## Background
Rehabilitation hospitals and sports clinics need to measure and train muscle strength while a limb moves at a controlled speed. We want an isokinetic testing and rehabilitation dynamometer: a powered shaft that resists or moves the limb, a chair that holds the patient, and a place for the operator's computer and printer. We are a specialist maker and sell through dealers, who install, calibrate and service the machine on site.

## Goals
- Shaft torque up to 678 N·m at slow test speeds; speed up to 500°/s at lower torque.
- Torque and angle recorded. The shaft holds 45 kg of calibration weights at the limb contact's furthest radius.
- Limb contact adjustable from 220 to 400 mm from the shaft.
- At least 270° of motion between mechanical limits, set in steps of 8° or finer.
- Shaft height from 800 to 1,000 mm. Shaft direction 80° either way in plan, and from level to upright.
- Patients up to 160 kg, facing any way, with 450 mm of adjustment toward the shaft, 130 mm of seat depth, and a back that goes from upright to flat.
- One therapist makes every setting without tools, and it holds at full torque.
- Therapist and patient can each stop the machine.

## Constraints
- 150 machines a year.
- Factory cost at most €16,000.
- One 230 V, 16 A single-phase socket; 3 kW.
- Base within 2.4 × 1.45 m; it must pass a 1.0 m clear doorway after simple dismantling.
- At most 450 kg with computer and printer.
- Indoor use, wiped daily with disinfectant; IEC 60601-1.
- We have a general metal shop with welding, machining, sheet work, coating and assembly. Regular suppliers offer castings, forgings, mouldings, formed plastics, extrusions, springs, rubber, upholstery, circuit boards and drives.

## Design

## What full torque does to the machine
The drive chosen below peaks at 693 N·m, so I size for that. The limb pad slides between 196 and 450 mm from the shaft. Right in, its force is 693 / 0.196 = 3.5 kN; at 350 mm it is 2.0 kN. The pad stands 454 mm from the column's axis and 467 mm from the tilt axis, so with the shaft level the same force turns the column with 1,600 N·m and the tilt lock with 1,650 N·m. With the head tilted up by 25° and the arm hanging, the pad stands 493 mm from the column's axis, and the column bears 1,740 N·m.

## Choices that shape the layout

| Question | Chosen | Rejected, and why |
|---|---|---|
| Where the patient's reaction goes | Chair and drive column on one frame | A free-standing chair: with a 160 kg patient and 90 kg of chair it grips the floor with 250 × 9.81 × 0.4 = 1.0 kN, and slides at 2.0 kN |
| Source of torque | Servo motor and reducer | Direct drive: at 80 mm gap radius and 40 kPa shear it needs 0.43 m of active length; the whole barrel is 0.35 m |
| Tilt lock | Toothed rings, 5° steps | Friction faces of the same size: 1,650 / (0.3 × 0.0465) = 118 kN of clamping |
| Column swivel lock | Stepless friction collar | Index holes: the shaft must line up with a joint, not with a hole |
| Large covers | Thermoformed | Injection moulding: an €80,000 tool over 750 machines adds over €100 to each |

All set-up axes are moved by hand. Motors on them would cost money and add nothing to the measurement.

## Torque in a head that tilts by hand
A 130 mm servo motor gives 7.7 N·m rated and 22 N·m peak at up to 3,000 rpm. Through a 35:1 cycloidal reducer at 90% efficiency:

- peak 22 × 35 × 0.9 = 693 N·m
- rated 7.7 × 35 × 0.9 = 243 N·m
- speed 3,000 / 35 × 6 = 514°/s

Full torque at full speed would be 5.9 kW, which the socket cannot give; the brief does not ask for both together.

The barrel is aluminium, Ø190 outside and Ø164 at the reducer. It weighs about 6.3 kg; steel would weigh 18. A gas spring carries head, yoke and column, an estimated 800 N, and a torsion spring balances the head's tilt.

## From the reducer to the shin
The torque shaft carries strain gauges on a Ø35 waist, outside the reducer, so gear friction stays out of the reading. Its most loaded section is the 28 mm square, whose corners are turned off at Ø35. With the pad right in, bending gives about 230 MPa and torsion about 155 MPa, together about 350 MPa before the shallow groove for the pinch screw. Quenched and tempered 42CrMo4 yields at about 650 MPa.

Eight M8 screws at 23.8 kN grip its flange with 8 × 23.8 × 0.15 × 35 = 1,000 N·m. The dowels have clearance and take only an overload. A pilot does the centring.

The adapter is a 32 mm square bar in a 38 mm sleeve. A pull pin enters one of its twelve holes, 18 mm apart, for pad radii from 220 to 418 mm; with a single hole, the clamp screw alone would hold every other radius. The bridges between the holes bear up to 135 MPa of shear from torsion; at half the pitch it would be 280 MPa. The pad tube stands on a solid Ø28 stub, which enters it as a Ø21.9 spigot. The spigot's root is the weakest section: 3.5 kN × 105 mm bends it with about 360 MPa.

Two stop blocks straddle a disc with 52 holes, one every 6.9°. Each pin passes through the disc into the block's front cheek: 693 / 0.122 = 5.7 kN in double shear on Ø10 is 36 MPa.

## Keeping the head where it was put
The Ø127 column runs in two PTFE bushes. A lined collar grips it, and either of two cam levers frees it. The tie rod pulls 9.5 kN. On each side a rocker, with a 14 mm arm under the rod and an 11 mm arm under a second screw, turns that force into a further 11 kN, after friction, so the collar shuts with about 31.5 kN. By the cautious rule μπFr it holds 0.3 × π × 31.5 × 63.5 = 1,890 N·m, against a load of up to 1,740. With the arms the other way round it would hold 1,400 N·m, too little below about 260 mm of pad radius. The rod alone would give three tenths of the 1,890.

For tilt, each toothed ring is dowelled to its mate in holes reamed together, so no dowel clearance reaches the lock.

## A chair that slides, turns and lies flat
The carriage runs on eight rollers in two steel tracks. Four are eccentric and take up the play. A kickboard lowers a toothed strip out of a catch; the teeth give 10 mm steps.

The back locks with two pawls, in six notches 18° apart from upright to flat; at 17° the first would lie 5° off upright. Its cushion ends 132 mm above the hinge: 20 mm lower, it would run into the tipped seat when the upright back is wound forward. A reclining patient puts about 800 N at 0.5 m on it; at 71.5 mm radius each pawl takes 400 / 0.0715 / 2 = 2.8 kN. They are of 450 HB plate. A damped gas strut carries the back while it is unlocked, but not the patient's 400 N·m: how one therapist lowers an occupied back has to be worked out before release.

## Pieces for 150 machines a year

| Pieces | Material | Process, and what it asks |
|---|---|---|
| Rails, cabinet frame, carriage | S235 | Sawn tube and laser-cut plate, welded, coated |
| Yoke | S235, 15 mm | Laser, bend; bores and seats machined after bending |
| Column | stainless 304 | Tube, ground and plated |
| Column collar; rockers | S355; 42CrMo4 | Milled; rockers hardened |
| Barrel and trunnions | aluminium 6061-T6 | Turned or milled, then welded; seats bored last |
| Stop disc and blocks | aluminium 6061-T6 | Turned and milled, anodised |
| Torque shaft | 42CrMo4 | Turned and milled from tempered bar |
| Arm and adapter | chromium-molybdenum steel | Sawn tube, welded, nickel plated |
| Seat side plates, seat pan | S355 | Laser, welded |
| Lock strip, catch, back pawls | wear steel 450 HB | Laser |
| Cabinet cover, shrouds | ABS V0, ABS | Thermoformed; 3° draft, 4 mm wall |
| Cushions | plywood, foam | Routed boards, moulded foam, stretched covers |

Motor, reducer, encoder, amplifier, gas springs, lead screw, rollers and index plungers are bought.

## Mains, stops and leads
One cord feeds a 3 kVA isolation transformer, which also supplies computer and printer. Two mushroom buttons and the patient's hand switch lie in series with the contactor's coil. When one of them opens, the amplifier brakes the motor. There is no holding brake, which could trap a limb.

Motor, encoder, earth and gauge leads share one conduit from cabinet to barrel. The bridge's four wires cross the turning shaft on gold-plated contact rings with two brushes each. The only lead that reaches the chair is that of the patient's hand switch.

## Building and reaching it
1. Weld and coat the base; fit tracks and deck.
2. Roll on the carriage, set its rollers, then plug its tubes.
3. Fit tray, cabinet and column.
4. Build the head on a bench and hang it nose up, where its balance spring is nearly slack.
5. Add chair, shelf and leads; calibrate.

A vented door opens the way to terminals, fuses and plugs with the cabinet cover in place.

## Check against the brief

| Target | Verdict |
|---|---|
| 678 N·m; 500°/s | Speed met by calculation: 514°/s. Torque not shown: 693 N·m assumes 90% efficiency, and below 88% it misses. The reducer must be measured, and a stronger motor chosen if it falls short |
| Torque and angle recorded | Gauges and encoder are drawn; recording and its accuracy to be tested |
| Hold 45 kg | Met in the drive: 45 × 9.81 × 0.45 = 199 N·m, and some 15 for the arm's own weight, under the rated 243; the clamp at that radius to be tested, see below |
| Contact 220 to 400 mm | Met: 196 to 450 mm, pinned every 18 mm from 220 to 418 mm |
| 270°, 8° steps | Met: about 298°, 6.9° |
| Shaft height and direction | Met: 772 to 1,062 mm; 90° either way; level to upright |
| Chair | Met: full turn with the chair rolled back, 150 mm depth, a back that locks from upright to flat: 5 × 18 = 90°. Travel is 500 mm with the chair turned across the rail; facing other ways, to be tested |
| 160 kg patient | To be tested |
| Settings without tools | Met in layout, except for lowering an occupied back, see above; lever force, estimated at up to 170 N, to be tested |
| Settings hold at full torque | Not shown in the column's collar: 1,890 N·m against 1,740 rests on a friction of 0.3. The lining must be measured, and the clamping force raised if it gives less than 0.28. Not met by calculation in the chair's collar, see below; the rest to be tested |
| Either person can stop it | Met in the circuit; stopping angle to be tested |
| Supply | 3 kVA transformer on one 16 A plug; draw to be tested |
| Base | Met: 2.13 × 1.28 m |
| Doorway | Met: 876 mm over the spigots with the outriggers off |
| 450 kg | To be weighed: budget 341 kg, but the parts add up to an estimated 390 kg |
| IEC 60601-1, disinfectant | To be tested |
| €16,000; 150 a year | Not costed, nor are the shop's hours added up; a priced parts list and a work plan must settle both before release. Served by hand-set axes, formed covers, and cut and welded structure |

Weak spots, and what must change:

- The column's rockers pay for their grip in travel: the rod moves 1 + 2 × 14 / 11 = 3.5 mm for each millimetre that the collar's ears close. Whether one lever still frees this collar has to be tested.
- The chair's collar has no rockers and holds about 630 N·m, enough for 3.5 kN only within 0.18 m of the pedestal's axis. It needs the same rockers, on stronger ears: 0.3 × π × 31.5 × 70 = 2,080 N·m, enough out to 0.59 m. Whether one lever then still frees it has to be tested.
- The same force along the rail at seat height, with the weight of chair and patient, puts nearly 6 kN on a carriage roller, and more when it runs aslant; the chair collar's torque puts 2,080 / 0.144 = 14 kN on a side glide's Ø10 acetal pad. Larger rollers, sized for the worst direction with a margin on their static rating, and broader glides must carry this, with tracks to suit.
- With the pad at 400 mm, full torque bends the adapter bar with about 130 MPa at the sleeve's mouth and twists it with 60 MPa; the edge of a pin hole there sees about 490 MPa. Reversed at each stroke, that asks for about 980 MPa of tensile strength, more than common chromium-molybdenum tube has: the holes must move to the faces at the bar's neutral axis, or its wall must grow. Whether it then lasts under repeated full torque has to be tested.
- The torque shaft's groove and the pad spigot's square shoulder raise the stresses given above. Both have to be calculated for fatigue, and the spigot needs a radius at its root.
- Between the pin holes, below 220 mm and above 418 mm, the clamp screw alone holds the radius. Whether it does so at full torque, and with the 45 kg at 450 mm, has to be tested.
- A runaway at full speed, an estimated 94 J, would crush the stop bumpers; the reducer must then be inspected. A watch on speed and angle, apart from the amplifier and from the processor that commands it, must be shown the hand-set blocks at each set-up and open the contactor before the arm reaches one; the bumpers have to be sized for an arm that coasts, and leave 270° of motion.

Open points, which the model below does not show yet:

- These hold up its release: the chair collar's rockers, the carriage's rollers and glides, the adapter bar's pin holes, the spigot's radius, a way to lower an occupied back, the watch on speed and angle, and the bumpers.

design.py (build123d, millimetres) builds the pieces and their assembly, and ends with product, the parts list, where each made piece names the folder of its shop programs. Its other words: bodies: what moves as one, the first standing still; joins: how the copies of a body hold; joints: a tree, each at 0 in the pose drawn; flexible: thin and springy; stops: copies that meet at the end of a range; loops: pins that close a linkage; couples: gears, screws, belts and cables; followers: pushed along until they touch; springs: their two ends; cables: drawn only; order: each copy with the way it comes from, and how far; show: about six seconds of the product at work; seat: steadied by a rider; carries: the load of its use; yearly: how many are made in a year; spec: the ratings, loads, sizes and flows of such a product; turn: leaves its place by turning; drives: what moves each axis; tools: tool points with their payload; unit: two parts of one bought reducer or screw; tolerances: datums, sizes and fits that matter, by piece. Part 1 of 8:

FILE: design.py
"""Isokinetic testing and rehabilitation dynamometer: base, column, drive head, chair and computer stand."""

from functools import cache
from math import acos, atan2, cos, degrees, hypot, pi, radians, sin, sqrt, tan

from build123d import *


# ---------------------------------------------------------------- sizes

# Rail
DECK_Z, DECK_T, DECK_HALF, DECK_LIP = 145, 4, 180, 20.5
RAIL_X0, RAIL_X1, RAIL_Y = 120, 1247, 133
RAIL_TUBE = (50, 100, 4, 8)  # width, height, wall, corner radius
RAIL_Z = DECK_Z - DECK_T - RAIL_TUBE[1] / 2
RAIL_IN, RAIL_OUT = RAIL_Y - RAIL_TUBE[0] / 2, RAIL_Y + RAIL_TUBE[0] / 2
PLATE = 10
END_T, FOOT_BAR_T, FOOT_BAR_HALF, FOOT_BAR_Z, FOOT_BAR_H = 8, 20, 330, 35, 55
END_SCREW_Y, END_SCREW_Z = 70, (65, 118)
TRACK_X0, TRACK_Z, TRACK_H, TRACK_W, TRACK_FLOOR, TRACK_SEAT = 360, 107, 33, 16, 5, (6, 30)
TRACK_Y = RAIL_OUT + TRACK_SEAT[0]
GROOVE = TRACK_H - 2 * TRACK_FLOOR
TRACK_SCREWS = [400 + 136 * i for i in range(7)]
PATCH_X0, PATCH_PITCH, PATCH_COUNT, LOBE_Y, LOBE_R, DOT_R = 252, 126, 8, 92, 59, 42
DECK_SCREWS = [(PATCH_X0 + PATCH_PITCH * i, s * RAIL_Y) for i in (0, 2, 5, 7) for s in (-1, 1)]  # under the patches

# Kickboard
KICK_X0, KICK_X1, KICK_Y, KICK_Z, KICK_TOP, KICK_T, TREAD = 634, 1206, -215, 46, 80, 4, 92
PEDAL_X, PEDAL_W, PEDAL_T, PEDAL_Z = (710, 1135), 38, 15, 61.5
PEDAL_PIVOT_D, PEDAL_PIVOT_Y, PEDAL_SPRING_Y, PEDAL_DROP, BRIDGE_Z = 10, 20, 88, 8, 109
STRIP_T, STRIP_Z, STRIP_TOP, NOTCH_PITCH, NOTCH_W, NOTCH_DEPTH, TOOTH_LEAD = 5, 50, KICK_TOP, 10, 5.2, 9, 2
PEDAL_SWING = degrees(PEDAL_DROP / (PEDAL_PIVOT_Y + RAIL_OUT))

# Cabinet and its frame
CAB_X0, CAB_X1, CAB_HALF, CAB_Z0, CAB_Z1, CAB_R, CAB_EDGE, CAB_WALL, CAB_DRAFT = -785, -120, 258, 95, 535, 34, 14, 4, 3
TRIM = 0.1  # play at the trimmed edges of the formed covers
CAB_X = (CAB_X0 + CAB_X1) / 2
FRAME_TUBE, FRAME_Z, FRAME_X1 = (50, 50, 3, 5), 70, -168
FRAME_Y, CROSS_X = CAB_HALF - 25, CAB_X0 - 25
OUTRIGGER_END, OUTRIGGER_FOOT, OUTRIGGER_SCREWS, SPIGOT_IN, SPIGOT_OUT, SPIGOT_PLAY = 630, 600, (308, 393), 70, 180, 1
FRAME_FOOT_X, END_FOOT_Y = -227, 312
APRON_WIDE, APRON_NARROW, SPINE_Y, SKIRT_Z, SKIRT_T = 270, 190, 90, 43, 5
TRAY_X0, TRAY_X1, TRAY_T, TRAY_LIP, TRAY_PLAY, TRAY_GAP = CAB_X0 + CAB_R, CAB_X1 - CAB_R, 2, 32, 0.05, 0.5
TRAY_Z = CAB_Z0 + TRAY_T
TRAY_SCREWS = [(x, s * FRAME_Y) for x in (-700, -195) for s in (-1, 1)]
COVER_SCREW_Z = 114
WINDOW_X, WINDOW_Z, WINDOW_W, WINDOW_H, SWITCH_RECESS, BRACKET_RIM, BRACKET_FLOOR = -397, 394, 64, 46, 9, 10, 3
GLAND_ROW, GLAND_Z, CONDUIT_AT = -722, (190, 290, 330, 400, 440, 480), (-250, 60)  # mains, two outlets, data, stop button, patient switch
GLAND_SIZES = [(20, 10), *[(12, 6)] * 2, *[(12, 4)] * 3]  # thread, and the one cable that it grips
STATION_AT, STATION, STATION_WALL, STATION_HOLE, STATION_FEET = (-195, 180), (68, 27, 53), 2.5, 12, [(-20, -27), (20, 27)]  # side, base, lid: the stop button beside the column
ELBOW_H, ELBOW_L, ELBOW_TURN = 22, 30, 275
PLUG_AT, PLUG_D = (-700, 680), 37  # the mains plug lies behind the cabinet
DOOR_AT, DOOR_W, DOOR_H, DOOR_LAP, DOOR_T = (-550, 315), 296, 346, 18, 4  # in the rear wall
DOOR_SCREWS = [(sx * (DOOR_W - DOOR_LAP) / 2, k * (DOOR_H / 2 - 24)) for sx in (-1, 1) for k in (-1, 0, 1)]
VENT, VENTS = (50, 6), [(60 * i - 90, 135 - 14 * j) for i in range(4) for j in range(12)]  # slots in the door

# Electrics on the tray
TRANSFORMER_AT, AMPLIFIER_AT, FAN_AT, SUPPLY_AT = (-610, -100), (-325, 70), (-485, 60), (-640, 80)
CONTACTOR_AT, RESISTOR_AT, TERMINALS_AT, OUTLET_AT, BOARD_AT, EARTH_AT = (-650, 175), (-310, 180), (-490, 180), (-490, 135), (-415, -65), (-575, 195)
FRAME_EARTH, TRANSFORMER = (-155, SPINE_Y), (230, 100)  # diameter, height
AMPLIFIER_FEET = [(sx * 95, sy * 35) for sx in (-1, 1) for sy in (-1, 1)]
TRAY_NUTS = [(AMPLIFIER_AT[0] + x, AMPLIFIER_AT[1] + y) for x, y in AMPLIFIER_FEET] + [EARTH_AT]
FAN_FEET = [(sx * 41.25, sy * 41.25) for sx in (-1, 1) for sy in (-1, 1)]
SUPPLY_FEET, CONTACTOR_FEET, RESISTOR_FEET, TERMINAL_FEET = ([(-x, 0), (x, 0)] for x in (58, 45, 76, 42))
POLES = range(-28, 29, 14)  # of a terminal strip
BOARD_L, BOARD_W, BOARD_T, STANDOFF = 130, 90, 1.6, 10
BOARD_PLUGS = {"supply": (-48, 36), "contactor": (-26, 36), "fan": (-8, 36), "amplifier": (18, 36), "stop": (46, 36), "computer": (-38, -36), "patient": (-12, -36), "encoder": (14, -36), "gauge": (42, -36)}
BOARD_FEET = [(sx * (BOARD_L / 2 - 5), sy * (BOARD_W / 2 - 5)) for sx in (-1, 1) for sy in (-1, 1)]

# Computer stand
POST_AT, POST_D, POST_WALL, POST_TOP, POST_KNOB_Z = (CROSS_X - 3, 130), 54, 3, 955, 925
SHELF_Z, SHELF_TURN, SHELF_T, SHELF_LIP = 1020, 35, 2, 18
SHELF_X0, SHELF_X1, SHELF_FRONT, SHELF_SIDE, SHELF_BACK, SHELF_BACK_HALF = -280, 440, -342, 260, 110, 140
SHELF_ARM, SHELF_ARM_Y, SHELF_ARM_TURN, SHELF_VENT_Y = (60, 60, 3, 5), (-300, 40), 13, -100
SCREEN_W, SCREEN_H, SCREEN_Z, PRINTER = 596, 410, 92, (392, 356, 218)
COMPUTER_AT, KEYBOARD_AT, MOUSE_AT, PRINTER_AT, HAND_SWITCH_Y = (36, -70), (76, -250), (350, -260), (-515, -160), -200
ESTOP_Y, ESTOP_LEAD_Y = -260, -70  # on the shelf's arm, under the operator's left hand
SHELF_PIN, POST_NOTCH = (10, 24), 14  # the pin that ends the shelf's swivel: diameter, length

# Column
COLUMN_X, SWIVEL, COLUMN_D, COLUMN_WALL, COLUMN_Z0, COLUMN_Z1 = -25, -35, 127, 8, 235, 692
LIFT = (-150, 140)
HOUSING_D, HOUSING_WALL, HOUSING_TOP, RING_Z, BUSH_D, BUSH_L, BUSH_FLANGE = 152, 5, 410, 485, 143, 35, 5
HOUSING_BOLT, BAR_Z0, BAR_W, COLLAR_H, SEAT_Z = 68, 340, 50, 65, 45
COLLAR_SCREWS, BUFFER_Y, GAS_ROD_D, GAS_TUBE_D = (438, 462), 42, 10, 40
KEY, KEY_SCREWS, KEY_Z, FORK_PLAY = (6, 16), (175, 250, 325), (SEAT_Z + 1, HOUSING_TOP - BUSH_L - 1), 0.5
KEY_X = KEY[0] / 2 - sqrt((HOUSING_D / 2 - HOUSING_WALL) ** 2 - (KEY[1] / 2) ** 2)
STOP_PLATE_T, BUSH_SCREW_ANGLES = 6, (135, 315)
SLIT, EAR_T, EAR_L, TIE_R, TIE_Z, COLUMN_SPACER, LINING, COLLAR_KEY = 6, 20, 40, 92, 450, 10, 2, (8, 35)  # key: depth, half width
COLLAR_PLAY, CLAMP_WASHER, CLAMP_SQUEEZE = 0.2, (10.5, 23, 2.5, 3.2), 0.3  # washer: bore, diameter, thickness, free height
CLAMP_WASHER_H = CLAMP_WASHER[3] - CLAMP_SQUEEZE
EAR_Y, COLLAR_Z = SLIT / 2 + 1, TIE_Z - COLLAR_H / 2
COLLAR_EAR_Y, COLLAR_HAUNCH_X = 36, 75  # the outer faces of the column collar's ears, and where they run into its ring
ROCKER_ARMS, ROCKER_W, ROCKER_END, ROCKER_HOLE, ROCKER_SCREW_L = (14, 11), 24, 10, 12.5, 120  # arms: from the rib to the tie rod, and to the rocker's screw
ROCKER_RIB_R, ROCKER_CROWN_R, ROCKER_RELIEF, ROCKER_GROOVE = 4, 15, 2, 2  # groove: its depth in the ear
ROCKER_Y, ROCKER_SPAN = COLLAR_EAR_Y - ROCKER_GROOVE + ROCKER_RIB_R, sum(ROCKER_ARMS)
ROCKER_TOP = ROCKER_Y + ROCKER_CROWN_R
COLUMN_WASHER_Y = ROCKER_TOP + COLUMN_SPACER
CAM_R, CAM_THROW, CAM_T, CAM_TAIL, LEVER_TILT, LEVER_SWING, HANDLE_D = 18, 5, 28, 80, 28, 70, 22
CAM_SLOT, CAM_BORE, CAM_POCKET, PIN_FLAT, TIE_L = (-5.1, 18.4), 18, (32, 17, 5.5), 5, (220, 130)  # slot: from, to, across the rod; pocket: length, width, corner; tie: on the column, on the chair
CAM_POCKET_WAY, CAM_POCKET_PAST = -30, 2.4  # past: of its floor, behind the pivot
HANDLE_PATH, LEVER_TWIST = [("feed", 80), ("bend", 58, 45), ("feed", 95)], (-20, -25)  # twist: on the column, on the chair
TOP_PLATE, YOKE_BOLTS = (130, 200), [(sx * 50, sy * 80) for sx in (-1, 1) for sy in (-1, 1)]
SCALE_T, SCALE_Z, SCALE_L, SCALE_FLAT = 0.5, 384, 300, 62
SHROUD_X0, SHROUD_X1, SHROUD_REAR_Y, SHROUD_FRONT_Y, SHROUD_R, SHROUD_EDGE, SHROUD_WALL, SHROUD_DRAFT = -118, 96, 162, 104, 30, 20, 4, 3
SHROUD_NECK, NECK_H, LEVER_SLOT, SHROUD_SCREW, PANEL_Z = 139, 2, (50, 84, 372, 492), (-20, 170), (325, 505)
LEDGE, RIVET_AT, RIVET_D = 2, (12, 225), 5  # the shroud stands out by the ledge below its front panel; rivet: y, z
LAP_T, LAP_HALF, LAP_H = 3, 20, 100

# Yoke and tilt
YOKE_T, YOKE_W, YOKE_R, YOKE_HALF, YOKE_OVER, YOKE_BORE = 15, 150, 25, 168, 54, 50
YOKE_Z, YOKE_IN = COLUMN_Z1 + PLATE, YOKE_HALF - YOKE_T
SPOT_FACE, SEAT_REACH = 2, 100  # both faces of each arm are milled this deep, the inner ones this far down from the top
RING_SEAT, CAP_SEAT = YOKE_IN + SPOT_FACE, YOKE_HALF - SPOT_FACE
SHAFT_Z, TILT_X, TILT = 922, -13, (-10, 90)
CAP_D, CAP_T, CAP_PCR, PIN_D, TRUNNION_D, SADDLE = 94, 15, 36, 40, 100, 80
BOX_END, BOX_R, ROUND_END, TOOTH_RING_T, TEETH, TOOTH_DEPTH, TOOTH_MESH, TOOTH_RECESS = 148, 12, 123, 14, 72, 1.7, 1.2, 43
LOCK_Y = ROUND_END + TOOTH_RING_T - TOOTH_MESH
LOCK_STROKE, TOMMY_Y, TOMMY_L, TOMMY_TURN, KNOB_BORE, CLIP_AT, CLIP_SCREW = 3, 222, 140, 50, 14, (-36, -160), 25
TOOTH_PCR, SPIGOT_D, LOCK_THREAD, PIN_Y, PIVOT_Y, LOCK_SPRING = 35, 52, (97, 113), (115, CAP_SEAT), 125, 32
HEAD_SHIFT, JOURNAL_D, JOURNAL_L, TILT_STOP_R = 2, PIN_D - 0.1, 20, 12  # unlocked, the head shifts out of the teeth with 0.8 to spare
TILT_PIN, TILT_PIN_SEAT, TILT_PIN_PRESS = (10, 28), 20, 0.03  # the hardened pin that ends the tilt: diameter, length; its depth and interference in the trunnion box
BALANCE_WIRE, BALANCE_R, BALANCE_COILS, BALANCE_PITCH, BALANCE_WOUND = 8, 39, 5.5, 8.2, 101  # degrees wound with the head level
BALANCE_BEND, BALANCE_LEGS, BALANCE_POCKET, ARBOR_D = 12, (36, 4.5), (93, 50), 66  # legs: in the box, in the yoke; pocket: diameter, depth

# Drive head: stations along the shaft from the tilt axis
BARREL_D, BARREL_BORE, BARREL_X, REAR_T = 190, 164, (-171, 178), 4
FLANGE_D, FLANGE_X, DRUM_D, DRUM_X, HEAD_PCR, GLAND_X, REDUCER_SEAT = 208, 186, 190, 218, 88, -105, 120
DISC_D, DISC_X, STEP_D, FACE_D, FACE_X, INDEX_R, INDEX_HOLES, INDEX_D = 270, (226, 238), 222, 214, 242, 122, 52, 10
MOTOR_X, MOTOR_REAR, MOTOR_FLANGE, MOTOR_CORNERS, MOTOR_PCR, OUTPUT_X, OUTPUT_PCR = 55, -95, 130, 165, 72.5, 190, 35
RATIO, PIN_CIRCLE, RING_PIN, THROW, LOBE_X, LOBE_T, DRIVE_PCR, DRIVE_PIN = 35, 62, 6, 1.2, (80, 92.5), 12, 40, 14
WAIST, SQUARE, SHAFT_FLANGE_X, RING_DISC_X, BRUSH_DISC_X, RING_DISC_PCR, BRUSH_DISC_PCR = 35, 28, 200, 212, 221, 38, 70
SLIP_RINGS, GAUGE_PADS, GAUGE_PLUG_R = (45, 49, 53, 57), (26, 20), 69  # pads: radius, angle
BRUSH, BRUSH_FOOT, BRUSH_RISE, BRUSH_BEND, BRUSH_FREE = (1.5, 0.5), 6, 12, 1.5, 4.5  # width, thickness; free: degrees more than it sits
BRUSH_LEG, BRUSH_HOLE = 2.5, 2.2  # the leg that is soldered through the board, and its hole
RING_W, RING_T = 3, 0.5  # contact rings
STOP_ANGLES = [90 + 360 / INDEX_HOLES * n for n in (10, 30)]
STOP_RING_X, STOP_RING_T, STOP_RING_D = (186.5, 202), 15, 200
BLOCK_R, BLOCK_X, WEDGE, CHEEK, CHEEK_SCREW_R, BUMPER_AT, BUMPER = (104, 172), (187, 260), 9, 8, 150, (160, 240), (20, 12)
BLOCK_SLOT = (DISC_X[0] - 0.3, DISC_X[1] + 0.3)
BLOCK_WAIST, STOP_PIN_REACH, STOP_STROKE = 165, 60, 22  # waist: the radius of the block's rear half

# Input arm and adapter: radii from the shaft
ARM_ANGLE, HUB_D, HUB_X, HUB_HOLE = 194, 78, (245, 272), (8, -35)  # hole: diameter, angle
PINCH_AT, PINCH_SEAT, HUB_SLIT, JAW_H, JAW_ROOT = (-17.5, 255), 20, 1.6, 20, 6
SHAFT_GROOVE = (PINCH_AT[0] - 0.8, PINCH_AT[1], 12)  # x, z, diameter
SLEEVE, SLEEVE_R, CUFF, CUFF_L, BAR, BAR_R = (38, 38, 2.8, 4), (-30, 182), (44, 44, 3, 5), 30, (32, 32, 3, 4), (-30, 445)
ARM_X = HUB_X[1] + SLEEVE[0] / 2
PULL_R, CLAMP_R, SIGHT_R, STRIKER_R, STRIKER, STRIKER_X, BOSS_H, REACH = 128, 98, 64, 163, (22, 20), 224, 16, 450
SLEEVE_CORNER, BAR_CORNER = ((w / 2 - r) * sqrt(2) + r for w, _, _, r in (SLEEVE, BAR))
PAD_R, PAD_TUBE_D, PAD_TUBE_WALL, PAD_TUBE_END, PAD_X, PAD_SLEEVE, PAD_TURN = 418, 28, 3, 560, 467, (-105, 75), 22
PAD_COLLAR, PAD_SPIGOT = (34, 6), 70
PULL_HOLES, PULL_PITCH = 12, 18  # they pin the pad at 220 to 418 from the shaft
SHIN_PAD, PAD_DRAFT, PAD_WEB, PAD_PLATE_T, SHIN_STRAP = (130, 124, 42), 1.5, 12, 5, (90, 3)
STRAP_CLAMP_X, STRAP_CLAMP_Y, STRAP_TAB, STRAP_LEG, SHIN_TAIL = 45, 25, 27, 90, 220  # the tail still laps by 120 round a calf of 150
SHIN_LOOP_D, SHIN_LOOP_R, SHIN_LOOP_LEG = 10, 15, 40

# Carriage and pedestal
CHAIR_X, CHAIR_TURN, CARRIAGE_L, CARRIAGE_HALF, CARRIAGE_Z = 745, -125, 344, 243, 163
CARRIAGE_TUBE, ROLLER_D, ROLLER_X, CATCH_X = (60, 60, 5, 6), 22, (107, 137), 140
ECCENTRIC, GLIDE_X, GLIDE_L, GLIDE_PLAY = (13, 0.4), 72, 30, 0.1  # eccentric collar: diameter, throw
TRAVEL = (-220, 280)
PEDESTAL_D, PEDESTAL_WALL, PEDESTAL_TOP, PEDESTAL_FLANGE, PEDESTAL_FLANGE_T, PEDESTAL_PCR = 140, 6, 580, 240, 12, 100
BAND_Z, BAND_H = 324, 26
HUB_L, SPINDLE_D, SPINDLE_BUSH, SPINDLE_FLANGE, SPINDLE_PCR = 130, 50, (60, 40, 5), 110, 42
SWIVEL_Z, SWIVEL_T, SWIVEL_PLATE = 597, 12, (280, 370)
SLEEVE_D, SLEEVE_Z, SLEEVE_H, CHAIR_TIE_R, CHAIR_TIE_Z, CHAIR_SPACER = 164, 437, 140, 102, 520, 4
APRON_Z, APRON_HALF, SOCKET_Z, SOCKET_L, POINTER_SCREW_Z = 418, 90, 446, 75, 450
STUD_D, STUD_Z, COLLAR_FLOAT = 25, 530, 2  # the stud that the collar floats on
SOCKET_X = SLEEVE_D / 2 + COLLAR_FLOAT

# Seat frame: x forward from the pedestal's axis
SIDE_T, SIDE_IN, SIDE_X, SIDE_Z = 8, 187, (-185, 275), (612, 712)
SIDE_OUT = SIDE_IN + SIDE_T
GUIDE_D, GUIDE_Y, GUIDE_BLOCK, GUIDE_BLOCK_X, GUIDE_BOLT = 25, 140, (60, 50, 40), (-115, 75), 22
GUIDE_Z = SWIVEL_Z + SWIVEL_T + GUIDE_BLOCK[1] / 2
SEAT_SLIDE = (GUIDE_BLOCK_X[1] + 20 - SIDE_X[1] + SIDE_T, GUIDE_BLOCK_X[0] - 20 - SIDE_X[0] - SIDE_T)
CROSS_D, PAWL_T, PAWL_WALL, LOCK_HANDLE_L, PAWL_SPRING, PAWL_LIFT = 12, 8, 7, 66, 32, 6
SEAT_SHAFT, SEAT_TOOTH, RACK_Y, RACK_TOP, RACK_X, RACK_PITCH, SEAT_SPRING_X = (150, 668), (50, 650), 60, 654, (-131, 94), 16, 95
SEAT_HINGE, TIP, PAN_Z, PAN_T, PAN_WAIST = (26, 692), 8, 38, 8, 160  # let down, the pan stays 25 clear of the frame's edges
TIP_OVER = 1  # unlatched, the seat lifts this much
LATCH_AT, LATCH_D, LATCH_NECK, LATCH_STROKE, LATCH_GUIDE_Y, LATCH_CLIP = (215, 674), 14, 13.4, 22, 95, (12, 23, 1.3)  # clip: groove, diameter, thickness
TONGUE_T, LATCH_GAP, LEDGE_SIZE, SEAT_BUFFER, SEAT_BUFFER_Y = 10, 11, (25, 120), (20, 25), 45
LATCH_SPRING_Y = LATCH_GAP / 2 + SIDE_T + LATCH_CLIP[2]
LATCH_CLIPS = (LATCH_SPRING_Y - LATCH_CLIP[2], SIDE_IN - LATCH_STROKE - LATCH_CLIP[2])
FRONT_TOP = SEAT_HINGE[1] + PAN_Z - SEAT_BUFFER[1]
GRIP_AT, GRIP_D, POINTER_X = (50, 660), 20, 11
SEAT_X, SEAT_HALF, WING_X, WING_HALF, SEAT_SLOT, SEAT_H, BOARD = (-70, 470), 225, 250, 290, (300, 30), 62, 12
SEAT_SCREWS = [(x, s * y) for x, y in ((-25, 140), (215, 140), (405, 235)) for s in (-1, 1)]
RECEIVER, RECEIVER_L, SIDE_RECEIVER_AT, RESTRAINT_X, RECEIVER_Z = (38, 38, 2.8, 4), 130, (285, -9), 418, 645
RESTRAINT_Z, RESTRAINT_TOP, RESTRAINT_ROD_X, RESTRAINT_END, RESTRAINT_ROD_D, ROLLER_Z, LEG_ROLLER = 553, 745, 505, 528, 20, 492, (90, 82, 165)

# Back: n forward from the hinge, s up along the back
BACK_HANDLE_TURN, RECLINE = 72, (0, 90)
BACK_HINGE, LEAN, SECTOR_R, SECTOR_NOTCH, NOTCH_STEP, BACK_STOP_R, LUG_OUT = (-125, 680), 0, 75, 7, 18, 35, 50
UPRIGHT, UPRIGHT_N, UPRIGHT_S, BACK_HALF = (40, 20, 2, 3), -14, (40, 640), 204
BACK_SHAFT, BACK_BARS, BACK_GUIDE_Y, LEAD_S, BACK_SLIDE, LEAD = (-55, 100), (160, 585), 70, 410, 150, 4
BACK_SHAFT_D, SECTOR_NOTCH_W, SHAFT_PIN = 16, 9, 4
CROSS_BAR_T, BLOCK_SHOULDER, SEAT_CUTTER = 12, 6, 16
STRUT_ANCHOR, STRUT_CRANK, STRUT_TUBE_L, LEVER_T, STRUT_LUG_T = (95, 680), (42, 188), 150, 10, 5  # crank: radius, angle
UPRIGHT_Y = BACK_HALF + UPRIGHT[1] / 2
TOOTH_R = SECTOR_R - SECTOR_NOTCH / 2
BACK_TOOTH = degrees(atan2(BACK_SHAFT[1], BACK_SHAFT[0]) - acos(TOOTH_R / hypot(*BACK_SHAFT)))
CARRIER_N, CARRIER_T, NUT_PLATE_T, NUT_PLATE_HALF, BELT_TAB_T = 6, 6, 12, 32, 8
BACK_S, BACK_CUSHION_HALF, BACK_H, HEAD_S, HEAD_HALF, HEAD_H = (132, 755), 235, 72, (757, 958), (214, 174), 70  # upright and wound forward, the back clears the tipped seat
BACK_SCREWS = [(s * y, z) for y, z in ((125, 300), (125, 690), (55, 810), (55, 915)) for s in (-1, 1)]
SIDE_RAIL_S, SIDE_RAIL_OUT, SIDE_RAIL_D = (146, 574), 36, 10
WEBBING, WEBBING_T, BELT_AT, BELT_TILT, BELT_REACH, STRAP_Y, STRAP_SCREW_S = 50, 2, (32, 270), 13, 232, 112, 662
HIP_X, HIP_R, HIP_RUN, ADJUSTER_Z, ADJUSTER_BAR = 130, 40, 25, 170, (10, 2)  # bar: place, radius
HIP_TAIL, CHEST_TAIL = (125, 65), (120, 85)  # back from the adjuster, and folded forward again
ANCHOR_T, ANCHOR_BAR, SEWN, JOGGLE = 4, (33, 45), 1.5 * WEBBING, (20, 5)  # bar: from, to, ahead of the screw; joggle: angle, radius
THIGH_X, THIGH_STRAP, THIGH_R, THIGH_TOP, LOOP_D, LOOP_R, LOOP_LEG, BRACKET_TOP = 385, 75, 85, 239, 8, 12, 4, PAN_Z + 28
THIGH_TAIL, TAPE_T = 340, 1  # the tail still laps by 200 over a thigh of 240

# Fasteners
PITCH = {3: 0.5, 4: 0.7, 5: 0.8, 6: 1, 8: 1.25, 10: 1.5, 12: 1.75, 16: 2}
CLEAR = {3: 3.4, 4: 4.5, 5: 5.5, 6: 6.6, 8: 9, 10: 11, 12: 13.5}
CAP_HEAD = {3: (5.5, 2.5), 4: (7, 3), 5: (8.5, 4), 6: (10, 5), 8: (13, 6), 10: (16, 8), 12: (18, 10)}  # diameter, key
BUTTON_HEAD = {3: (5.7, 2), 4: (7.6, 2.5), 5: (9.5, 3), 6: (10.5, 4), 8: (14, 5), 10: (17.5, 6)}
RUBBER_GRIP = 0.97  # bore of a rubber sleeve, as a part of its rod
BUSH_PRESS = 0.06  # a bush is sold this much over its H7 seat
DOWEL_STOCK = 0.5  # dowel holes that are reamed together are first drilled this much under size
NUT = {4: (7, 3.2), 5: (8, 4.7), 8: (13, 6.8), 10: (16, 8.4)}  # across flats, height
STOP_NUT = {8: 9.2, 10: 11.5}  # height with the insert
CLINCH = {3: (4.2, 6.3, 1.5), 4: (5.4, 7.9, 2), 5: (6.4, 8.7, 2)}  # hole, body, height
RIVET_NUT = {6: (9, 14.5, 6.5), 8: (11, 17, 8)}  # hole, length, thread

# ---------------------------------------------------------------- features

UP, DOWN, EAST, WEST, NORTH, SOUTH = (0, 0, 1), (0, 0, -1), (1, 0, 0), (-1, 0, 0), (0, 1, 0), (0, -1, 0)
SIDES, CUT = (-1, 1), Mode.SUBTRACT
STANDING = (Align.CENTER, Align.CENTER, Align.MIN)
FEATURES = []  # holes, turned profiles, sections, folds, bends and ticks, as the pieces are built


def polar(r, angle):
    return r * cos(radians(angle)), r * sin(radians(angle))


def ring_of(r, count, start=0):
    return [polar(r, start + 360 / count * i) for i in range(count)]


def at_z(points, z):
    return [(x, y, z) for x, y in points]


def shifted(points, by):
    return [(x + by[0], y + by[1]) for x, y in points]


def on(origin, z=UP, x=None):
    """The place at origin whose z axis, and x axis if given, point those ways."""
    return Plane(origin, x_dir=x, z_dir=z).location


def side(y, x=0, z=0):
    """For a plate drawn in x and z, whose far face is at y."""
    return on((x, y, z), SOUTH, EAST)


def across(x, y=0, z=0):
    """For a plate drawn in y and z, or a tube along x, which starts at x."""
    return on((x, y, z), EAST, NORTH)


def flank(s, y, t, x=0, z=0):
    """For a plate t thick, drawn in x and z, that stands outside y on the near (-1) or far (1) side."""
    return side(s * y + t * (s > 0), x, z)


def facing(s, y, x=0, z=0):
    """At y on the near (-1) or far (1) side: z axis outward, y axis up."""
    return on((x, s * y, z), (0, s, 0), (-s, 0, 0))


def block(x0, x1, y0, y1, z0, z1, r=0, mode=Mode.ADD):
    with BuildSketch(Plane.XY.offset(z0)) as base, Locations(((x0 + x1) / 2, (y0 + y1) / 2)):
        RectangleRounded(x1 - x0, y1 - y0, r) if r else Rectangle(x1 - x0, y1 - y0)
    extrude(base.sketch, z1 - z0, dir=UP, mode=mode)


def peg(points, along, d, length, mode=Mode.ADD):
    with Locations(*[on(p, along) for p in points]):
        Cylinder(d / 2, length, align=STANDING, mode=mode)


def hexagon(flats, z0, z1, mode=Mode.ADD):
    with BuildSketch(Plane.XY.offset(z0)) as base:
        RegularPolygon(flats / 2, 6, major_radius=False)
    extrude(base.sketch, z1 - z0, dir=UP, mode=mode)


def outline(points, r=0):
    """A face through corner points; a third number, or r, rounds the corner."""
    with BuildSketch() as shape:
        corners = [p[:2] for p in points]
        turning = sum(a[0] * b[1] - a[1] * b[0] for a, b in zip(corners, corners[1:] + corners[:1]))
        Polygon(*(corners if turning > 0 else corners[::-1]), align=None)
        for p in points:
            if radius := (p[2] if len(p) > 2 else r):
                fillet(shape.vertices().sort_by_distance((*p[:2], 0))[0], radius)
    return shape.sketch


def mirrored(points):
    """Corner points on the +y side, and their mirror images."""
    return points + [(p[0], -p[1], *p[2:]) for p in points[::-1]]


def arc_slot(r, start, sweep, width):
    with BuildSketch() as slot:
        SlotArc(Edge.make_three_point_arc(*[polar(r, start + sweep * k / 2) for k in range(3)]), width)
    return slot.sketch


def drill(points, along, d, depth, tap=False, blind=False, ream=False, together=False, sink=0, counter=None, pitch=None):
    """Holes from points along a direction. tap: d is the thread; together: reamed with the mating piece screwed on; sink: a countersink's diameter; counter: a counterbore's diameter and depth."""
    pitch = pitch or PITCH.get(d)
    peg(points, along, d, depth, CUT)
    if tap and blind:
        peg(points, along, d - pitch, depth + 3 * pitch, CUT)
    if blind and not tap:
        with Locations(*[on(p, along) * Pos(0, 0, depth) for p in points]):
            Cone(d / 2, 0, 0.3 * d, align=STANDING, mode=CUT)
    if counter:
        peg(points, along, *counter, CUT)
    if sink:
        with Locations(*[on(p, along) for p in points]):
            Cone(sink / 2, d / 2, (sink - d) / 2, align=STANDING, mode=CUT)
    FEATURES.append(("holes", dict(points=points, along=along, d=d, depth=depth, tap=tap, blind=blind, ream=ream, together=together, sink=sink, counter=counter, pitch=pitch)))


def turn(points, edge=0.5, mode=Mode.ADD):
    """Revolves (radius, z) points about z; outside corners get a chamfer of edge, or of their own third number."""
    flat = [Vector(p[:2]) for p in points]
    way = sum(a.cross(b).Z for a, b in zip(flat, flat[1:] + flat[:1]))
    profile = []
    for i, p in enumerate(flat):
        back, ahead = (flat[i - 1] - p).normalized(), (flat[(i + 1) % len(flat)] - p).normalized()
        square = p.X > 0 and abs(back.dot(ahead)) < 0.01 and ahead.cross(back).Z * way > 0
        size = points[i][2] if len(points[i]) > 2 else edge * square
        profile += [p + back * size, p + ahead * size] if size else [p]
    profile = [(round(p.X, 4), round(p.Y, 4)) for p in profile]
    revolve(Plane.XZ * outline(profile), Axis.Z, mode=mode)
    FEATURES.append(("profile", profile))


def tube_ring(outer, inner, z0, z1):
    return [(inner / 2, z0), (outer / 2, z0), (outer / 2, z1), (inner / 2, z1)]


def length_of(kind, size, length, mitre=0):
    """A sawn length along z: box (w, h, wall, r), tube (d, wall), rect (w, h) or round (d,); mitre slants its start."""
    lead = 20 * bool(mitre)
    with BuildSketch(Plane.XY.offset(-lead)) as section:
        if kind == "box":
            RectangleRounded(size[0], size[1], size[3])
            RectangleRounded(size[0] - 2 * size[2], size[1] - 2 * size[2], size[3] - size[2], mode=CUT)
        elif kind == "rect":
            Rectangle(*size)
        else:
            Circle(size[0] / 2)
            if kind == "tube":
                Circle(size[0] / 2 - size[1], mode=CUT)
    extrude(section.sketch, length + lead, dir=UP)
    if mitre:
        split(bisect_by=Plane((0, 0, 0), z_dir=(-sin(radians(mitre)), 0, cos(radians(mitre)))))
    FEATURES.append(("section", dict(kind=kind, size=size, length=length, mitre=mitre)))


def fold_line(path, t, base=0):
    """Points and headings along a strip's underside. path: straight lengths, and bends (angle, inside radius) that fold up if positive. Entry base lies on z = 0 from x = 0."""
    here, heading, spans = Vector(0, 0), 0, []
    for step in path:
        if isinstance(step, tuple):
            angle, r = step
            reach = r + t if angle > 0 else -r
            centre = here + Vector(polar(reach, heading + 90))
            stations = [(centre - Vector(polar(reach, heading + 90 + angle * k / 2)), heading + angle * k / 2) for k in range(3)]
        else:
            stations = [(here, heading), (here + Vector(polar(step, heading)), heading)]
        spans.append(stations)
        here, heading = stations[-1]
    zero, turned = spans[base][0]
    return [[((p - zero).rotate(Axis.Z, -turned), h - turned) for p, h in stations] for stations in spans]


def layer(spans, low, high, width):
    """What lies between two heights over a strip's underside, width along y."""
    skin = lambda station, lift: station[0] + Vector(polar(lift, station[1] + 90))
    edges = [(Edge.make_line if len(s) == 2 else Edge.make_three_point_arc)(*[skin(p, lift) for p in s]) for s in spans for lift in (low, high)]
    edges += [Edge.make_line(skin(p, low), skin(p, high)) for p in (spans[0][0], spans[-1][-1])]
    extrude(Plane.XZ * Face(Wire.combine(edges)[0]), width, dir=NORTH)


def fold(path, t, width, base=0):
    """A strip along x, width along y."""
    spans = fold_line(path, t, base)
    layer(spans, 0, t, width)
    FEATURES.append(("fold", dict(path=path, t=t, width=width, base=base, spans=spans)))
    return spans


def eye(r, wrap, t=WEBBING_T, gap=0):
    """A strap's way round a bar of radius r, and down until it lies gap above itself."""
    angle, bend = JOGGLE
    slope = (2 * r - gap - 0.05 - (2 * bend + t) * (1 - cos(radians(angle)))) / sin(radians(angle))
    return [(180, r), wrap, (angle, bend), slope, (-angle, bend)]


def laid_back(path, length, lift, skip=0):
    """The way back along the outside of a strap's path, lift above its underside, from skip before its end."""
    back = []
    for step in [path[-1] - skip, *path[-2::-1]]:
        if length > 0.01 and isinstance(step, tuple):
            r = step[1] + lift
            back.append((min(-step[0], degrees(length / r)), r))
            length -= radians(back[-1][0]) * r
        elif length > 0.01:
            back.append(min(step, length))
            length -= back[-1]
    return back


def turned_back(path, r, length, t=WEBBING_T, gap=0):
    """The end of a strap whose path has come to a bar: the eye round it, and a tail of that length that lies back on the strap."""
    loop = eye(r, 4, t, gap)
    return loop, laid_back(path, length, t + gap + 0.05, -fold_line(loop, t)[-1][-1][0].X)


def hook_tape(lead, tail, t, width, base):
    """Sewn under the whole of a strap's tail; the strap's outside is loop pile."""
    with BuildPart() as tape:
        layer(fold_line(lead + tail, t, base)[len(lead):], t, t + TAPE_T, width)
    return tape.part


def u_loop(d, r, span, leg):
    with BuildPart() as loop:
        bent_rod(d, [("feed", leg), ("bend", 90, r), ("feed", span - 2 * r), ("bend", 90, r), ("feed", leg)])
    return loop.part


def rod_line(path):
    """From the origin along z, bending toward x. path: ("feed", length), ("bend", angle, radius), ("turn", angle)."""
    here, heading, toward, edges = Vector(), Vector(UP), Vector(EAST), []
    for what, amount, *radius in path:
        if what == "feed":
            edges.append(Edge.make_line(here, here + heading * amount))
            here += heading * amount
        elif what == "turn":
            toward = toward.rotate(Axis((0, 0, 0), heading), amount)
        else:
            spin, centre = Axis((0, 0, 0), heading.cross(toward)), here + toward * radius[0]
            points = [centre - toward.rotate(spin, amount * k / 2) * radius[0] for k in range(3)]
            edges.append(Edge.make_three_point_arc(*points))
            here, heading, toward = points[2], heading.rotate(spin, amount), toward.rotate(spin, amount)
    return Wire(edges)


def bent_rod(d, path):
    sweep(Face(Wire.make_circle(d / 2)), rod_line(path))
    FEATURES.append(("rod", dict(d=d, path=path)))


def ticks(lines, z):
    """Scale marks, engraved 0.3 deep in the face at z."""
    with Locations(*[Pos((a[0] + b[0]) / 2, (a[1] + b[1]) / 2, z) * Rot(0, 0, degrees(atan2(b[1] - a[1], b[0] - a[0]))) for a, b in lines]):
        Box(hypot(lines[0][1][0] - lines[0][0][0], lines[0][1][1] - lines[0][0][1]), 0.2, 0.6, mode=CUT)
    FEATURES.append(("ticks", lines))


def plate(points, t, r=0):
    extrude(outline(points, r), t, dir=UP)


def sawn(kind, size, length, mitre=0):
    with BuildPart() as piece:
        length_of(kind, size, length, mitre)
    return piece.part


def turned(points, edge=0.5):
    with BuildPart() as piece:
        turn(points, edge)
    return piece.part


def flat(points, t, r=0):
    with BuildPart() as piece:
        plate(points, t, r)
    return piece.part


def corners(x0, x1, y0, y1):
    return [(x0, y0), (x1, y0), (x1, y1), (x0, y1)]


def straight_scale(length, width, step):
    with BuildPart() as scale:
        plate(corners(0, length, 0, width), SCALE_T)
        marks = [5 + step * i for i in range(int((length - 10) / step) + 1)]
        ticks([((x, 1.5), (x, width * 0.8)) for x in marks[::5]], SCALE_T)
        ticks([((x, 1.5), (x, width * 0.5)) for i, x in enumerate(marks) if i % 5], SCALE_T)
    return scale.part


def round_scale(r0, r1, sweep, step):
    with BuildPart() as scale:
        with BuildSketch():
            with BuildLine():
                for r in (r0, r1):
                    CenterArc((0, 0), r, 0, sweep)
                for angle in (0, sweep):
                    Line(polar(r0, angle), polar(r1, angle))
            make_face()
        extrude(amount=SCALE_T, dir=UP)
        ticks([(polar(r0 + 1.5, a), polar((r0 + 2 * r1) / 3, a)) for a in range(step, int(sweep), step)], SCALE_T)
    return scale.part


def band_scale(d, width, sweep, step):
    """A scale rolled round a diameter d, whose axis runs along y under the origin."""
    with BuildPart() as band:
        fold([(-sweep, d / 2)], SCALE_T, width)
        marks = list(range(step, int(sweep), step))
        with Locations(*[Pos(0, width * 0.65, -d / 2) * Rot(0, a, 0) * Pos(0, 0, d / 2 + SCALE_T) for a in marks]):
            Box(0.2, width / 2, 0.6, mode=CUT)
    run = lambda a: radians(a) * (d + SCALE_T) / 2
    FEATURES.append(("ticks", [((run(a), width * 0.4), (run(a), width * 0.9)) for a in marks]))
    return band.part


def coil(d, wire, length):
    return turned(tube_ring(d, d - 2 * wire, 0, length), 0)


# ---------------------------------------------------------------- standard parts


@cache
def cap_screw(d, length):
    head, key = CAP_HEAD[d]
    with BuildPart() as screw:
        turn([(0, -length), (d / 2, -length, d / 10), (d / 2, 0), (head / 2, 0, 0), (head / 2, d, d / 10), (0, d)])
        hexagon(key, 0.45 * d, d, CUT)
    return screw.part


@cache
def button_screw(d, length):
    head, key = BUTTON_HEAD[d]
    with BuildPart() as screw:
        turn([(0, -length), (d / 2, -length, d / 10), (d / 2, 0), (head / 2, 0, 0), (head / 2, 0.08 * d), (0.42 * head, 0.3 * d), (0.37 * d, 0.55 * d), (0, 0.55 * d)])
        hexagon(key, 0.15 * d, d, CUT)
    return screw.part


@cache
def sunk_screw(d, length):
    with BuildPart() as screw:
        turn([(0, -length), (d / 2, -length, d / 10), (d / 2, -0.62 * d), (1.12 * d, 0), (0, 0)])
        hexagon(BUTTON_HEAD[d][1], -0.45 * d, 0, CUT)
    return screw.part


@cache
def wood_screw(d, length):
    with BuildPart() as screw:
        turn([(0, -length), (0.2, -length), (d / 2, 1.2 * d - length), (d / 2, -d / 2), (d, 0), (0, 0)], 0)
        block(-d / 2, d / 2, -0.5, 0.5, -1.5, 0, mode=CUT)
    return screw.part


@cache
def set_screw(d, length):
    with BuildPart() as screw:
        turn([(0, -length), (d / 2, -length, d / 10), (d / 2, 0, 0), (0, 0)])
        hexagon(d / 2, -0.6 * d, 0, CUT)
    return screw.part


@cache
def shoulder_screw(d, shoulder, thread, length):
    with BuildPart() as screw:
        turn([(0, -shoulder - length), (thread / 2, -shoulder - length), (thread / 2, -shoulder), (d / 2 - 0.02, -shoulder, 0), (d / 2 - 0.02, 0), (0.75 * d + 0.5, 0, 0), (0.75 * d + 0.5, 0.65 * d), (0, 0.65 * d)])
        hexagon(d / 2, 0.2 * d, d, CUT)
    return screw.part


@cache
def nut(d, flats=None, height=None):
    with BuildPart() as piece:
        hexagon(flats or NUT[d][0], 0, height or NUT[d][1])
        peg([(0, 0, 0)], UP, d, 30, CUT)
    return piece.part


@cache
def washer(bore, d, t):
    return turned(tube_ring(d, bore, 0, t), 0)


@cache
def dowel(d, length):
    return turned([(0, 0), (d / 2, 0), (d / 2, length), (0, length)], d / 10)


@cache
def spring_pin(d, length):
    """ISO 8752, about its middle."""
    with BuildPart() as pin:
        turn(tube_ring(d, 0.6 * d, -length / 2, length / 2), 0.3)
        block(-0.25, 0.25, -d, 0, -length, length, mode=CUT)
    return pin.part


@cache
def flanged_bush(bore, d, length, flange, t):
    """The flange stands on z = 0, the bush points down."""
    seat = (d + BUSH_PRESS) / 2
    return turned([(bore / 2, -length), (seat, -length), (seat, 0), (flange / 2, 0), (flange / 2, t), (bore / 2, t)], 0.4)


@cache
def wrapped_bush(bore, d, length):
    return turned(tube_ring(d + BUSH_PRESS, bore, 0, length), 0.3)


@cache
def clinch_nut(d):
    hole, body, height = CLINCH[d]
    return turned([(d / 2, -0.9), (hole / 2, -0.9), (hole / 2, 0), (body / 2, 0), (body / 2, height), (d / 2, height)], 0)

@cache
def rivet_nut(d):
    """Its reduced head lies flush in z = 0."""
    hole, length, thread = RIVET_NUT[d]
    return turned([(d / 2, -length), (hole / 2, -length), (hole / 2, -0.5), (hole / 2 + 0.5, 0), (d / 2 + 0.5, 0), (d / 2 + 0.5, thread - length), (d / 2, thread - length)], 0)


@cache
def stop_nut(d):
    """With a nylon insert."""
    flats, height = NUT[d]
    with BuildPart() as piece:
        hexagon(flats, 0, height)
        with Locations((0, 0, height)):
            Cone(0.47 * flats, 0.4 * flats, STOP_NUT[d] - height, align=STANDING)
        peg([(0, 0, 0)], UP, d, STOP_NUT[d], CUT)
    return piece.part


def conduit_clip():
    """Its tab lies on z = 0; the conduit runs along y."""
    with BuildPart() as clip:
        peg([(0, -6, 16)], NORTH, 32, 12)
        block(0, 32, -6, 6, 0, 3)
        peg([(0, -6, 16)], NORTH, 26.4, 12, CUT)
        peg([(CLIP_SCREW, 0, 0)], UP, CLEAR[5], 3, CUT)
    return clip.part


@cache
def standoff(length):
    """M3, its stud pointing down."""
    with BuildPart() as piece:
        hexagon(5.5, 0, length)
        peg([(0, 0, 0)], DOWN, 3, 6)
        peg([(0, 0, length)], DOWN, 3, min(length - 0.5, 7), CUT)
    return piece.part


@cache
def star_knob(length):
    """Ø40 with an M8 stud, the hub's face on z = 0."""
    with BuildPart() as knob:
        turn([(0, -length), (4, -length), (4, 0), (7, 0), (8, 13), (20, 15), (20, 24), (14, 26), (0, 26)])
        peg(at_z(ring_of(23, 7), 10), UP, 12, 20, CUT)
    return knob.part


@cache
def tube_cap(size, out):
    """A plug for a box tube, its head above z = 0."""
    w, h, wall, r = size
    within = lambda inset: (inset - w / 2, w / 2 - inset, inset - h / 2, h / 2 - inset)
    with BuildPart() as cap:
        block(*within(0), 0, out, r)
        chamfer(cap.faces().sort_by(Axis.Z)[-1].edges(), min(out / 3, 2.5))
        block(*within(wall), -12, 0, r - wall)
        block(*within(wall + 2), -12, 0, 1, CUT)
    return cap.part


@cache
def buffer(d, height):
    """Rubber on a steel plate with an M6 stud."""
    return turned([(0, -10), (3, -10), (3, 0), (d / 2, 0, 0), (d / 2, height, 2), (0, height)])


@cache
def gland(thread, bore, length):
    with BuildPart() as piece:
        hexagon(thread + 5, 0, 6)
        turn([(bore / 2, -length), (thread / 2, -length), (thread / 2, 6), (thread / 2 + 2, 6, 0), (thread / 2 + 2, 20, 2), (bore / 2, 20)])
        peg([(0, 0, -length)], UP, bore, 40, CUT)
    return piece.part


def conduit_elbow():
    """M25; its socket points along x."""
    with BuildPart() as piece:
        hexagon(30, 0, 5)
        peg([(0, 0, -12)], UP, 25, 17)
        peg([(0, 0, 5)], UP, 29, 17)
        peg([(-15, 0, ELBOW_H)], EAST, 32, 15 + ELBOW_L)
        peg([(0, 0, -12)], UP, 20, ELBOW_H + 12, CUT)
        peg([(-11, 0, ELBOW_H)], EAST, 26, 11 + ELBOW_L, CUT)
    return piece.part


@cache
def levelling_foot():
    with BuildPart() as foot:
        turn([(0, 0), (25, 0), (25, 5), (18, 10), (8, 13), (6, 13), (6, 68), (0, 68)])
        hexagon(14, 13, 20)
    return foot.part


# ---------------------------------------------------------------- base

TRAVEL_STOPS = [CHAIR_X + end + s * (ROLLER_X[1] + ECCENTRIC[1] + ROLLER_D / 2 + 5) for s, end in zip(SIDES, TRAVEL)]
RIB_X = [PEDAL_X[0] - PEDAL_W / 2 - 1 - PLATE, PEDAL_X[1] + PEDAL_W / 2 + 1, RAIL_X1 - PLATE]
WINDOW_R = 3
PEDAL_WINDOW = (PEDAL_W + 0.6, PEDAL_Z - PEDAL_T / 2 - PEDAL_DROP, PEDAL_Z + PEDAL_T / 2)  # width, bottom, top; its sides take the chair's thrust from the arm
WINDOW_RELIEFS = [(z - RAIL_Z, x - RAIL_X0 + s * (PEDAL_WINDOW[0] / 2 - 1.5)) for x in PEDAL_X for s in SIDES for z in (PEDAL_WINDOW[1] + 2.1, PEDAL_WINDOW[2] - 2.1)]


def rail_tube(s):
    with BuildPart() as tube:
        w, h, wall, _ = RAIL_TUBE
        length_of("box", RAIL_TUBE, RAIL_X1 - RAIL_X0)
        drill([(s * w / 2, TRACK_Z - RAIL_Z, x - RAIL_X0) for x in TRACK_SCREWS + TRAVEL_STOPS], (-s, 0, 0), CLEAR[6], wall)
        drill([(0, h / 2, x - RAIL_X0) for x, y in DECK_SCREWS if y > 0], SOUTH, 4, wall, tap=True)
        if s < 0:
            wide, low, high = PEDAL_WINDOW
            with BuildSketch(Plane.YZ), Locations(*[((low + high) / 2 - RAIL_Z, x - RAIL_X0) for x in PEDAL_X]):
                RectangleRounded(high - low, wide, WINDOW_R)
            extrude(amount=w, both=True, mode=CUT)
            peg([(-w, *p) for p in WINDOW_RELIEFS], EAST, 2 * WINDOW_R, 2 * w, CUT)
    return tube.part


def make_near_rail_tube():
    return rail_tube(-1)


def make_far_rail_tube():
    return rail_tube(1)


def make_bulkhead():
    return flat(corners(-APRON_NARROW, APRON_NARROW, FOOT_BAR_Z, DECK_Z), PLATE, 2)


def make_rail_rib():
    with BuildPart() as rib:
        plate(corners(-RAIL_IN, RAIL_IN, 49, 133), PLATE)
        drill([(s * END_SCREW_Y, z, PLATE) for s in SIDES for z in END_SCREW_Z], DOWN, 8, PLATE, tap=True)
        drill([(PEDAL_PIVOT_Y, PEDAL_Z, PLATE)], DOWN, 8, PLATE, tap=True)
    return rib.part


def make_spring_bridge():
    with BuildPart() as bridge:
        plate(corners(-15, 15, -RAIL_IN, RAIL_IN), 8)
        drill([(0, PEDAL_SPRING_Y, 8)], DOWN, 8, 8, tap=True)
    return bridge.part


def make_end_plate():
    with BuildPart() as end:
        plate(corners(-DECK_HALF, DECK_HALF, 41, DECK_Z), END_T, 4)
        drill([(s * END_SCREW_Y, z, END_T) for s in SIDES for z in END_SCREW_Z], DOWN, CLEAR[8], END_T)
    return end.part


def make_foot_bar():
    with BuildPart() as bar:
        length_of("rect", (FOOT_BAR_T, FOOT_BAR_H), 2 * FOOT_BAR_HALF)
        drill([(FOOT_BAR_T / 2, END_SCREW_Z[0] - FOOT_BAR_Z - FOOT_BAR_H / 2, FOOT_BAR_HALF + s * END_SCREW_Y) for s in SIDES], WEST, CLEAR[8], FOOT_BAR_T)
        drill([(0, -FOOT_BAR_H / 2, FOOT_BAR_HALF + s * END_FOOT_Y) for s in SIDES], NORTH, 12, 38, tap=True, blind=True)
    return bar.part


DECK_FLAT = 2 * (DECK_HALF - 2 * DECK_T)


def make_deck():
    with BuildPart() as deck:
        lip = DECK_LIP - 2 * DECK_T
        fold([lip, (-90, DECK_T), DECK_FLAT, (-90, DECK_T), lip], DECK_T, RAIL_X1 - RAIL_X0, 2)
        drill([(DECK_FLAT / 2 + y, RAIL_X1 - x, DECK_T) for x, y in DECK_SCREWS], DOWN, CLEAR[4], DECK_T, sink=9)
    return deck.part


def make_grip_patch():
    with BuildPart() as patch:
        span = hypot(PATCH_PITCH / 2, LOBE_Y)
        x, y = PATCH_PITCH / 2 * LOBE_R / span, LOBE_Y * (1 - LOBE_R / span)
        with BuildSketch():
            with BuildLine():
                for s in SIDES:
                    ThreePointArc((-x, s * y), (0, s * (LOBE_Y + LOBE_R)), (x, s * y))
                    ThreePointArc((s * x, -y), (s * (PATCH_PITCH / 2 - span + LOBE_R), 0), (s * x, y))
            make_face()
        extrude(amount=1, dir=UP)
    return patch.part


def make_grip_dot():
    with BuildPart() as dot:
        Cylinder(DOT_R, 1, align=STANDING)
    return dot.part


def make_track_seat():
    with BuildPart() as bar:
        length_of("rect", TRACK_SEAT, RAIL_X1 - TRACK_X0)
        drill([(TRACK_SEAT[0] / 2, 0, x - TRACK_X0) for x in TRACK_SCREWS + TRAVEL_STOPS], WEST, 6, TRACK_SEAT[0], tap=True)
    return bar.part


def make_track():
    """A drawn channel along x, its back on z = 0."""
    with BuildPart() as track:
        length = RAIL_X1 - TRACK_X0
        with BuildSketch(Plane.YZ.offset(TRACK_X0)), Locations((0, TRACK_W / 2)):
            Rectangle(TRACK_H, TRACK_W)
        extrude(amount=length)
        block(TRACK_X0, RAIL_X1, -GROOVE / 2, GROOVE / 2, TRACK_FLOOR, TRACK_W, mode=CUT)
        drill([(x, 0, TRACK_FLOOR) for x in TRACK_SCREWS], DOWN, CLEAR[6], TRACK_FLOOR, sink=13.5)
        drill([(x, 0, TRACK_FLOOR) for x in TRAVEL_STOPS], DOWN, CLEAR[6], TRACK_FLOOR)
    return track.part


def make_travel_scale():
    return straight_scale(TRAVEL[1] - TRAVEL[0] + 10, 10, 10)


def make_kickboard():
    with BuildPart() as board:
        fold([KICK_TOP - KICK_Z - 2 * KICK_T, (90, KICK_T), TREAD], KICK_T, KICK_X1 - KICK_X0, 2)
    return board.part


def make_tread():
    return flat(corners(0, KICK_X1 - KICK_X0 - 8, 0, TREAD - 4), 1, 4)


def flared_notch(depth):
    """Cut down from y = 0; its flare points the teeth beside it, so that they find each other."""
    half = NOTCH_W / 2
    return outline([(x, y) for y, x in mirrored([(-depth, half), (-TOOTH_LEAD, half), (0, half + TOOTH_LEAD)])])


def make_lock_strip():
    with BuildPart() as strip:
        first = CHAIR_X + CATCH_X + TRAVEL[0] - NOTCH_PITCH
        with BuildSketch():
            add(outline(corners(KICK_X0 + 4, KICK_X1 - 4, STRIP_Z, STRIP_TOP)))
            with Locations(*[(first + NOTCH_PITCH * i, STRIP_TOP) for i in range((TRAVEL[1] - TRAVEL[0]) // NOTCH_PITCH + 3)]):
                add(flared_notch(NOTCH_DEPTH), mode=CUT)
        extrude(amount=STRIP_T, dir=UP)
    return strip.part


def make_pedal_arm():
    with BuildPart() as arm:
        plate(corners(-PEDAL_W / 2, PEDAL_W / 2, KICK_Y + KICK_T + STRIP_T, PEDAL_SPRING_Y + 12), PEDAL_T)
        drill([(-PEDAL_W / 2, PEDAL_PIVOT_Y, PEDAL_T / 2)], EAST, PEDAL_PIVOT_D + 0.1, PEDAL_W)
        drill([(0, PEDAL_SPRING_Y, PEDAL_T)], DOWN, 8, PEDAL_T, tap=True)
    return arm.part


def make_pedal_spring():
    return coil(16, 2.2, BRIDGE_Z - PEDAL_Z - PEDAL_T / 2)
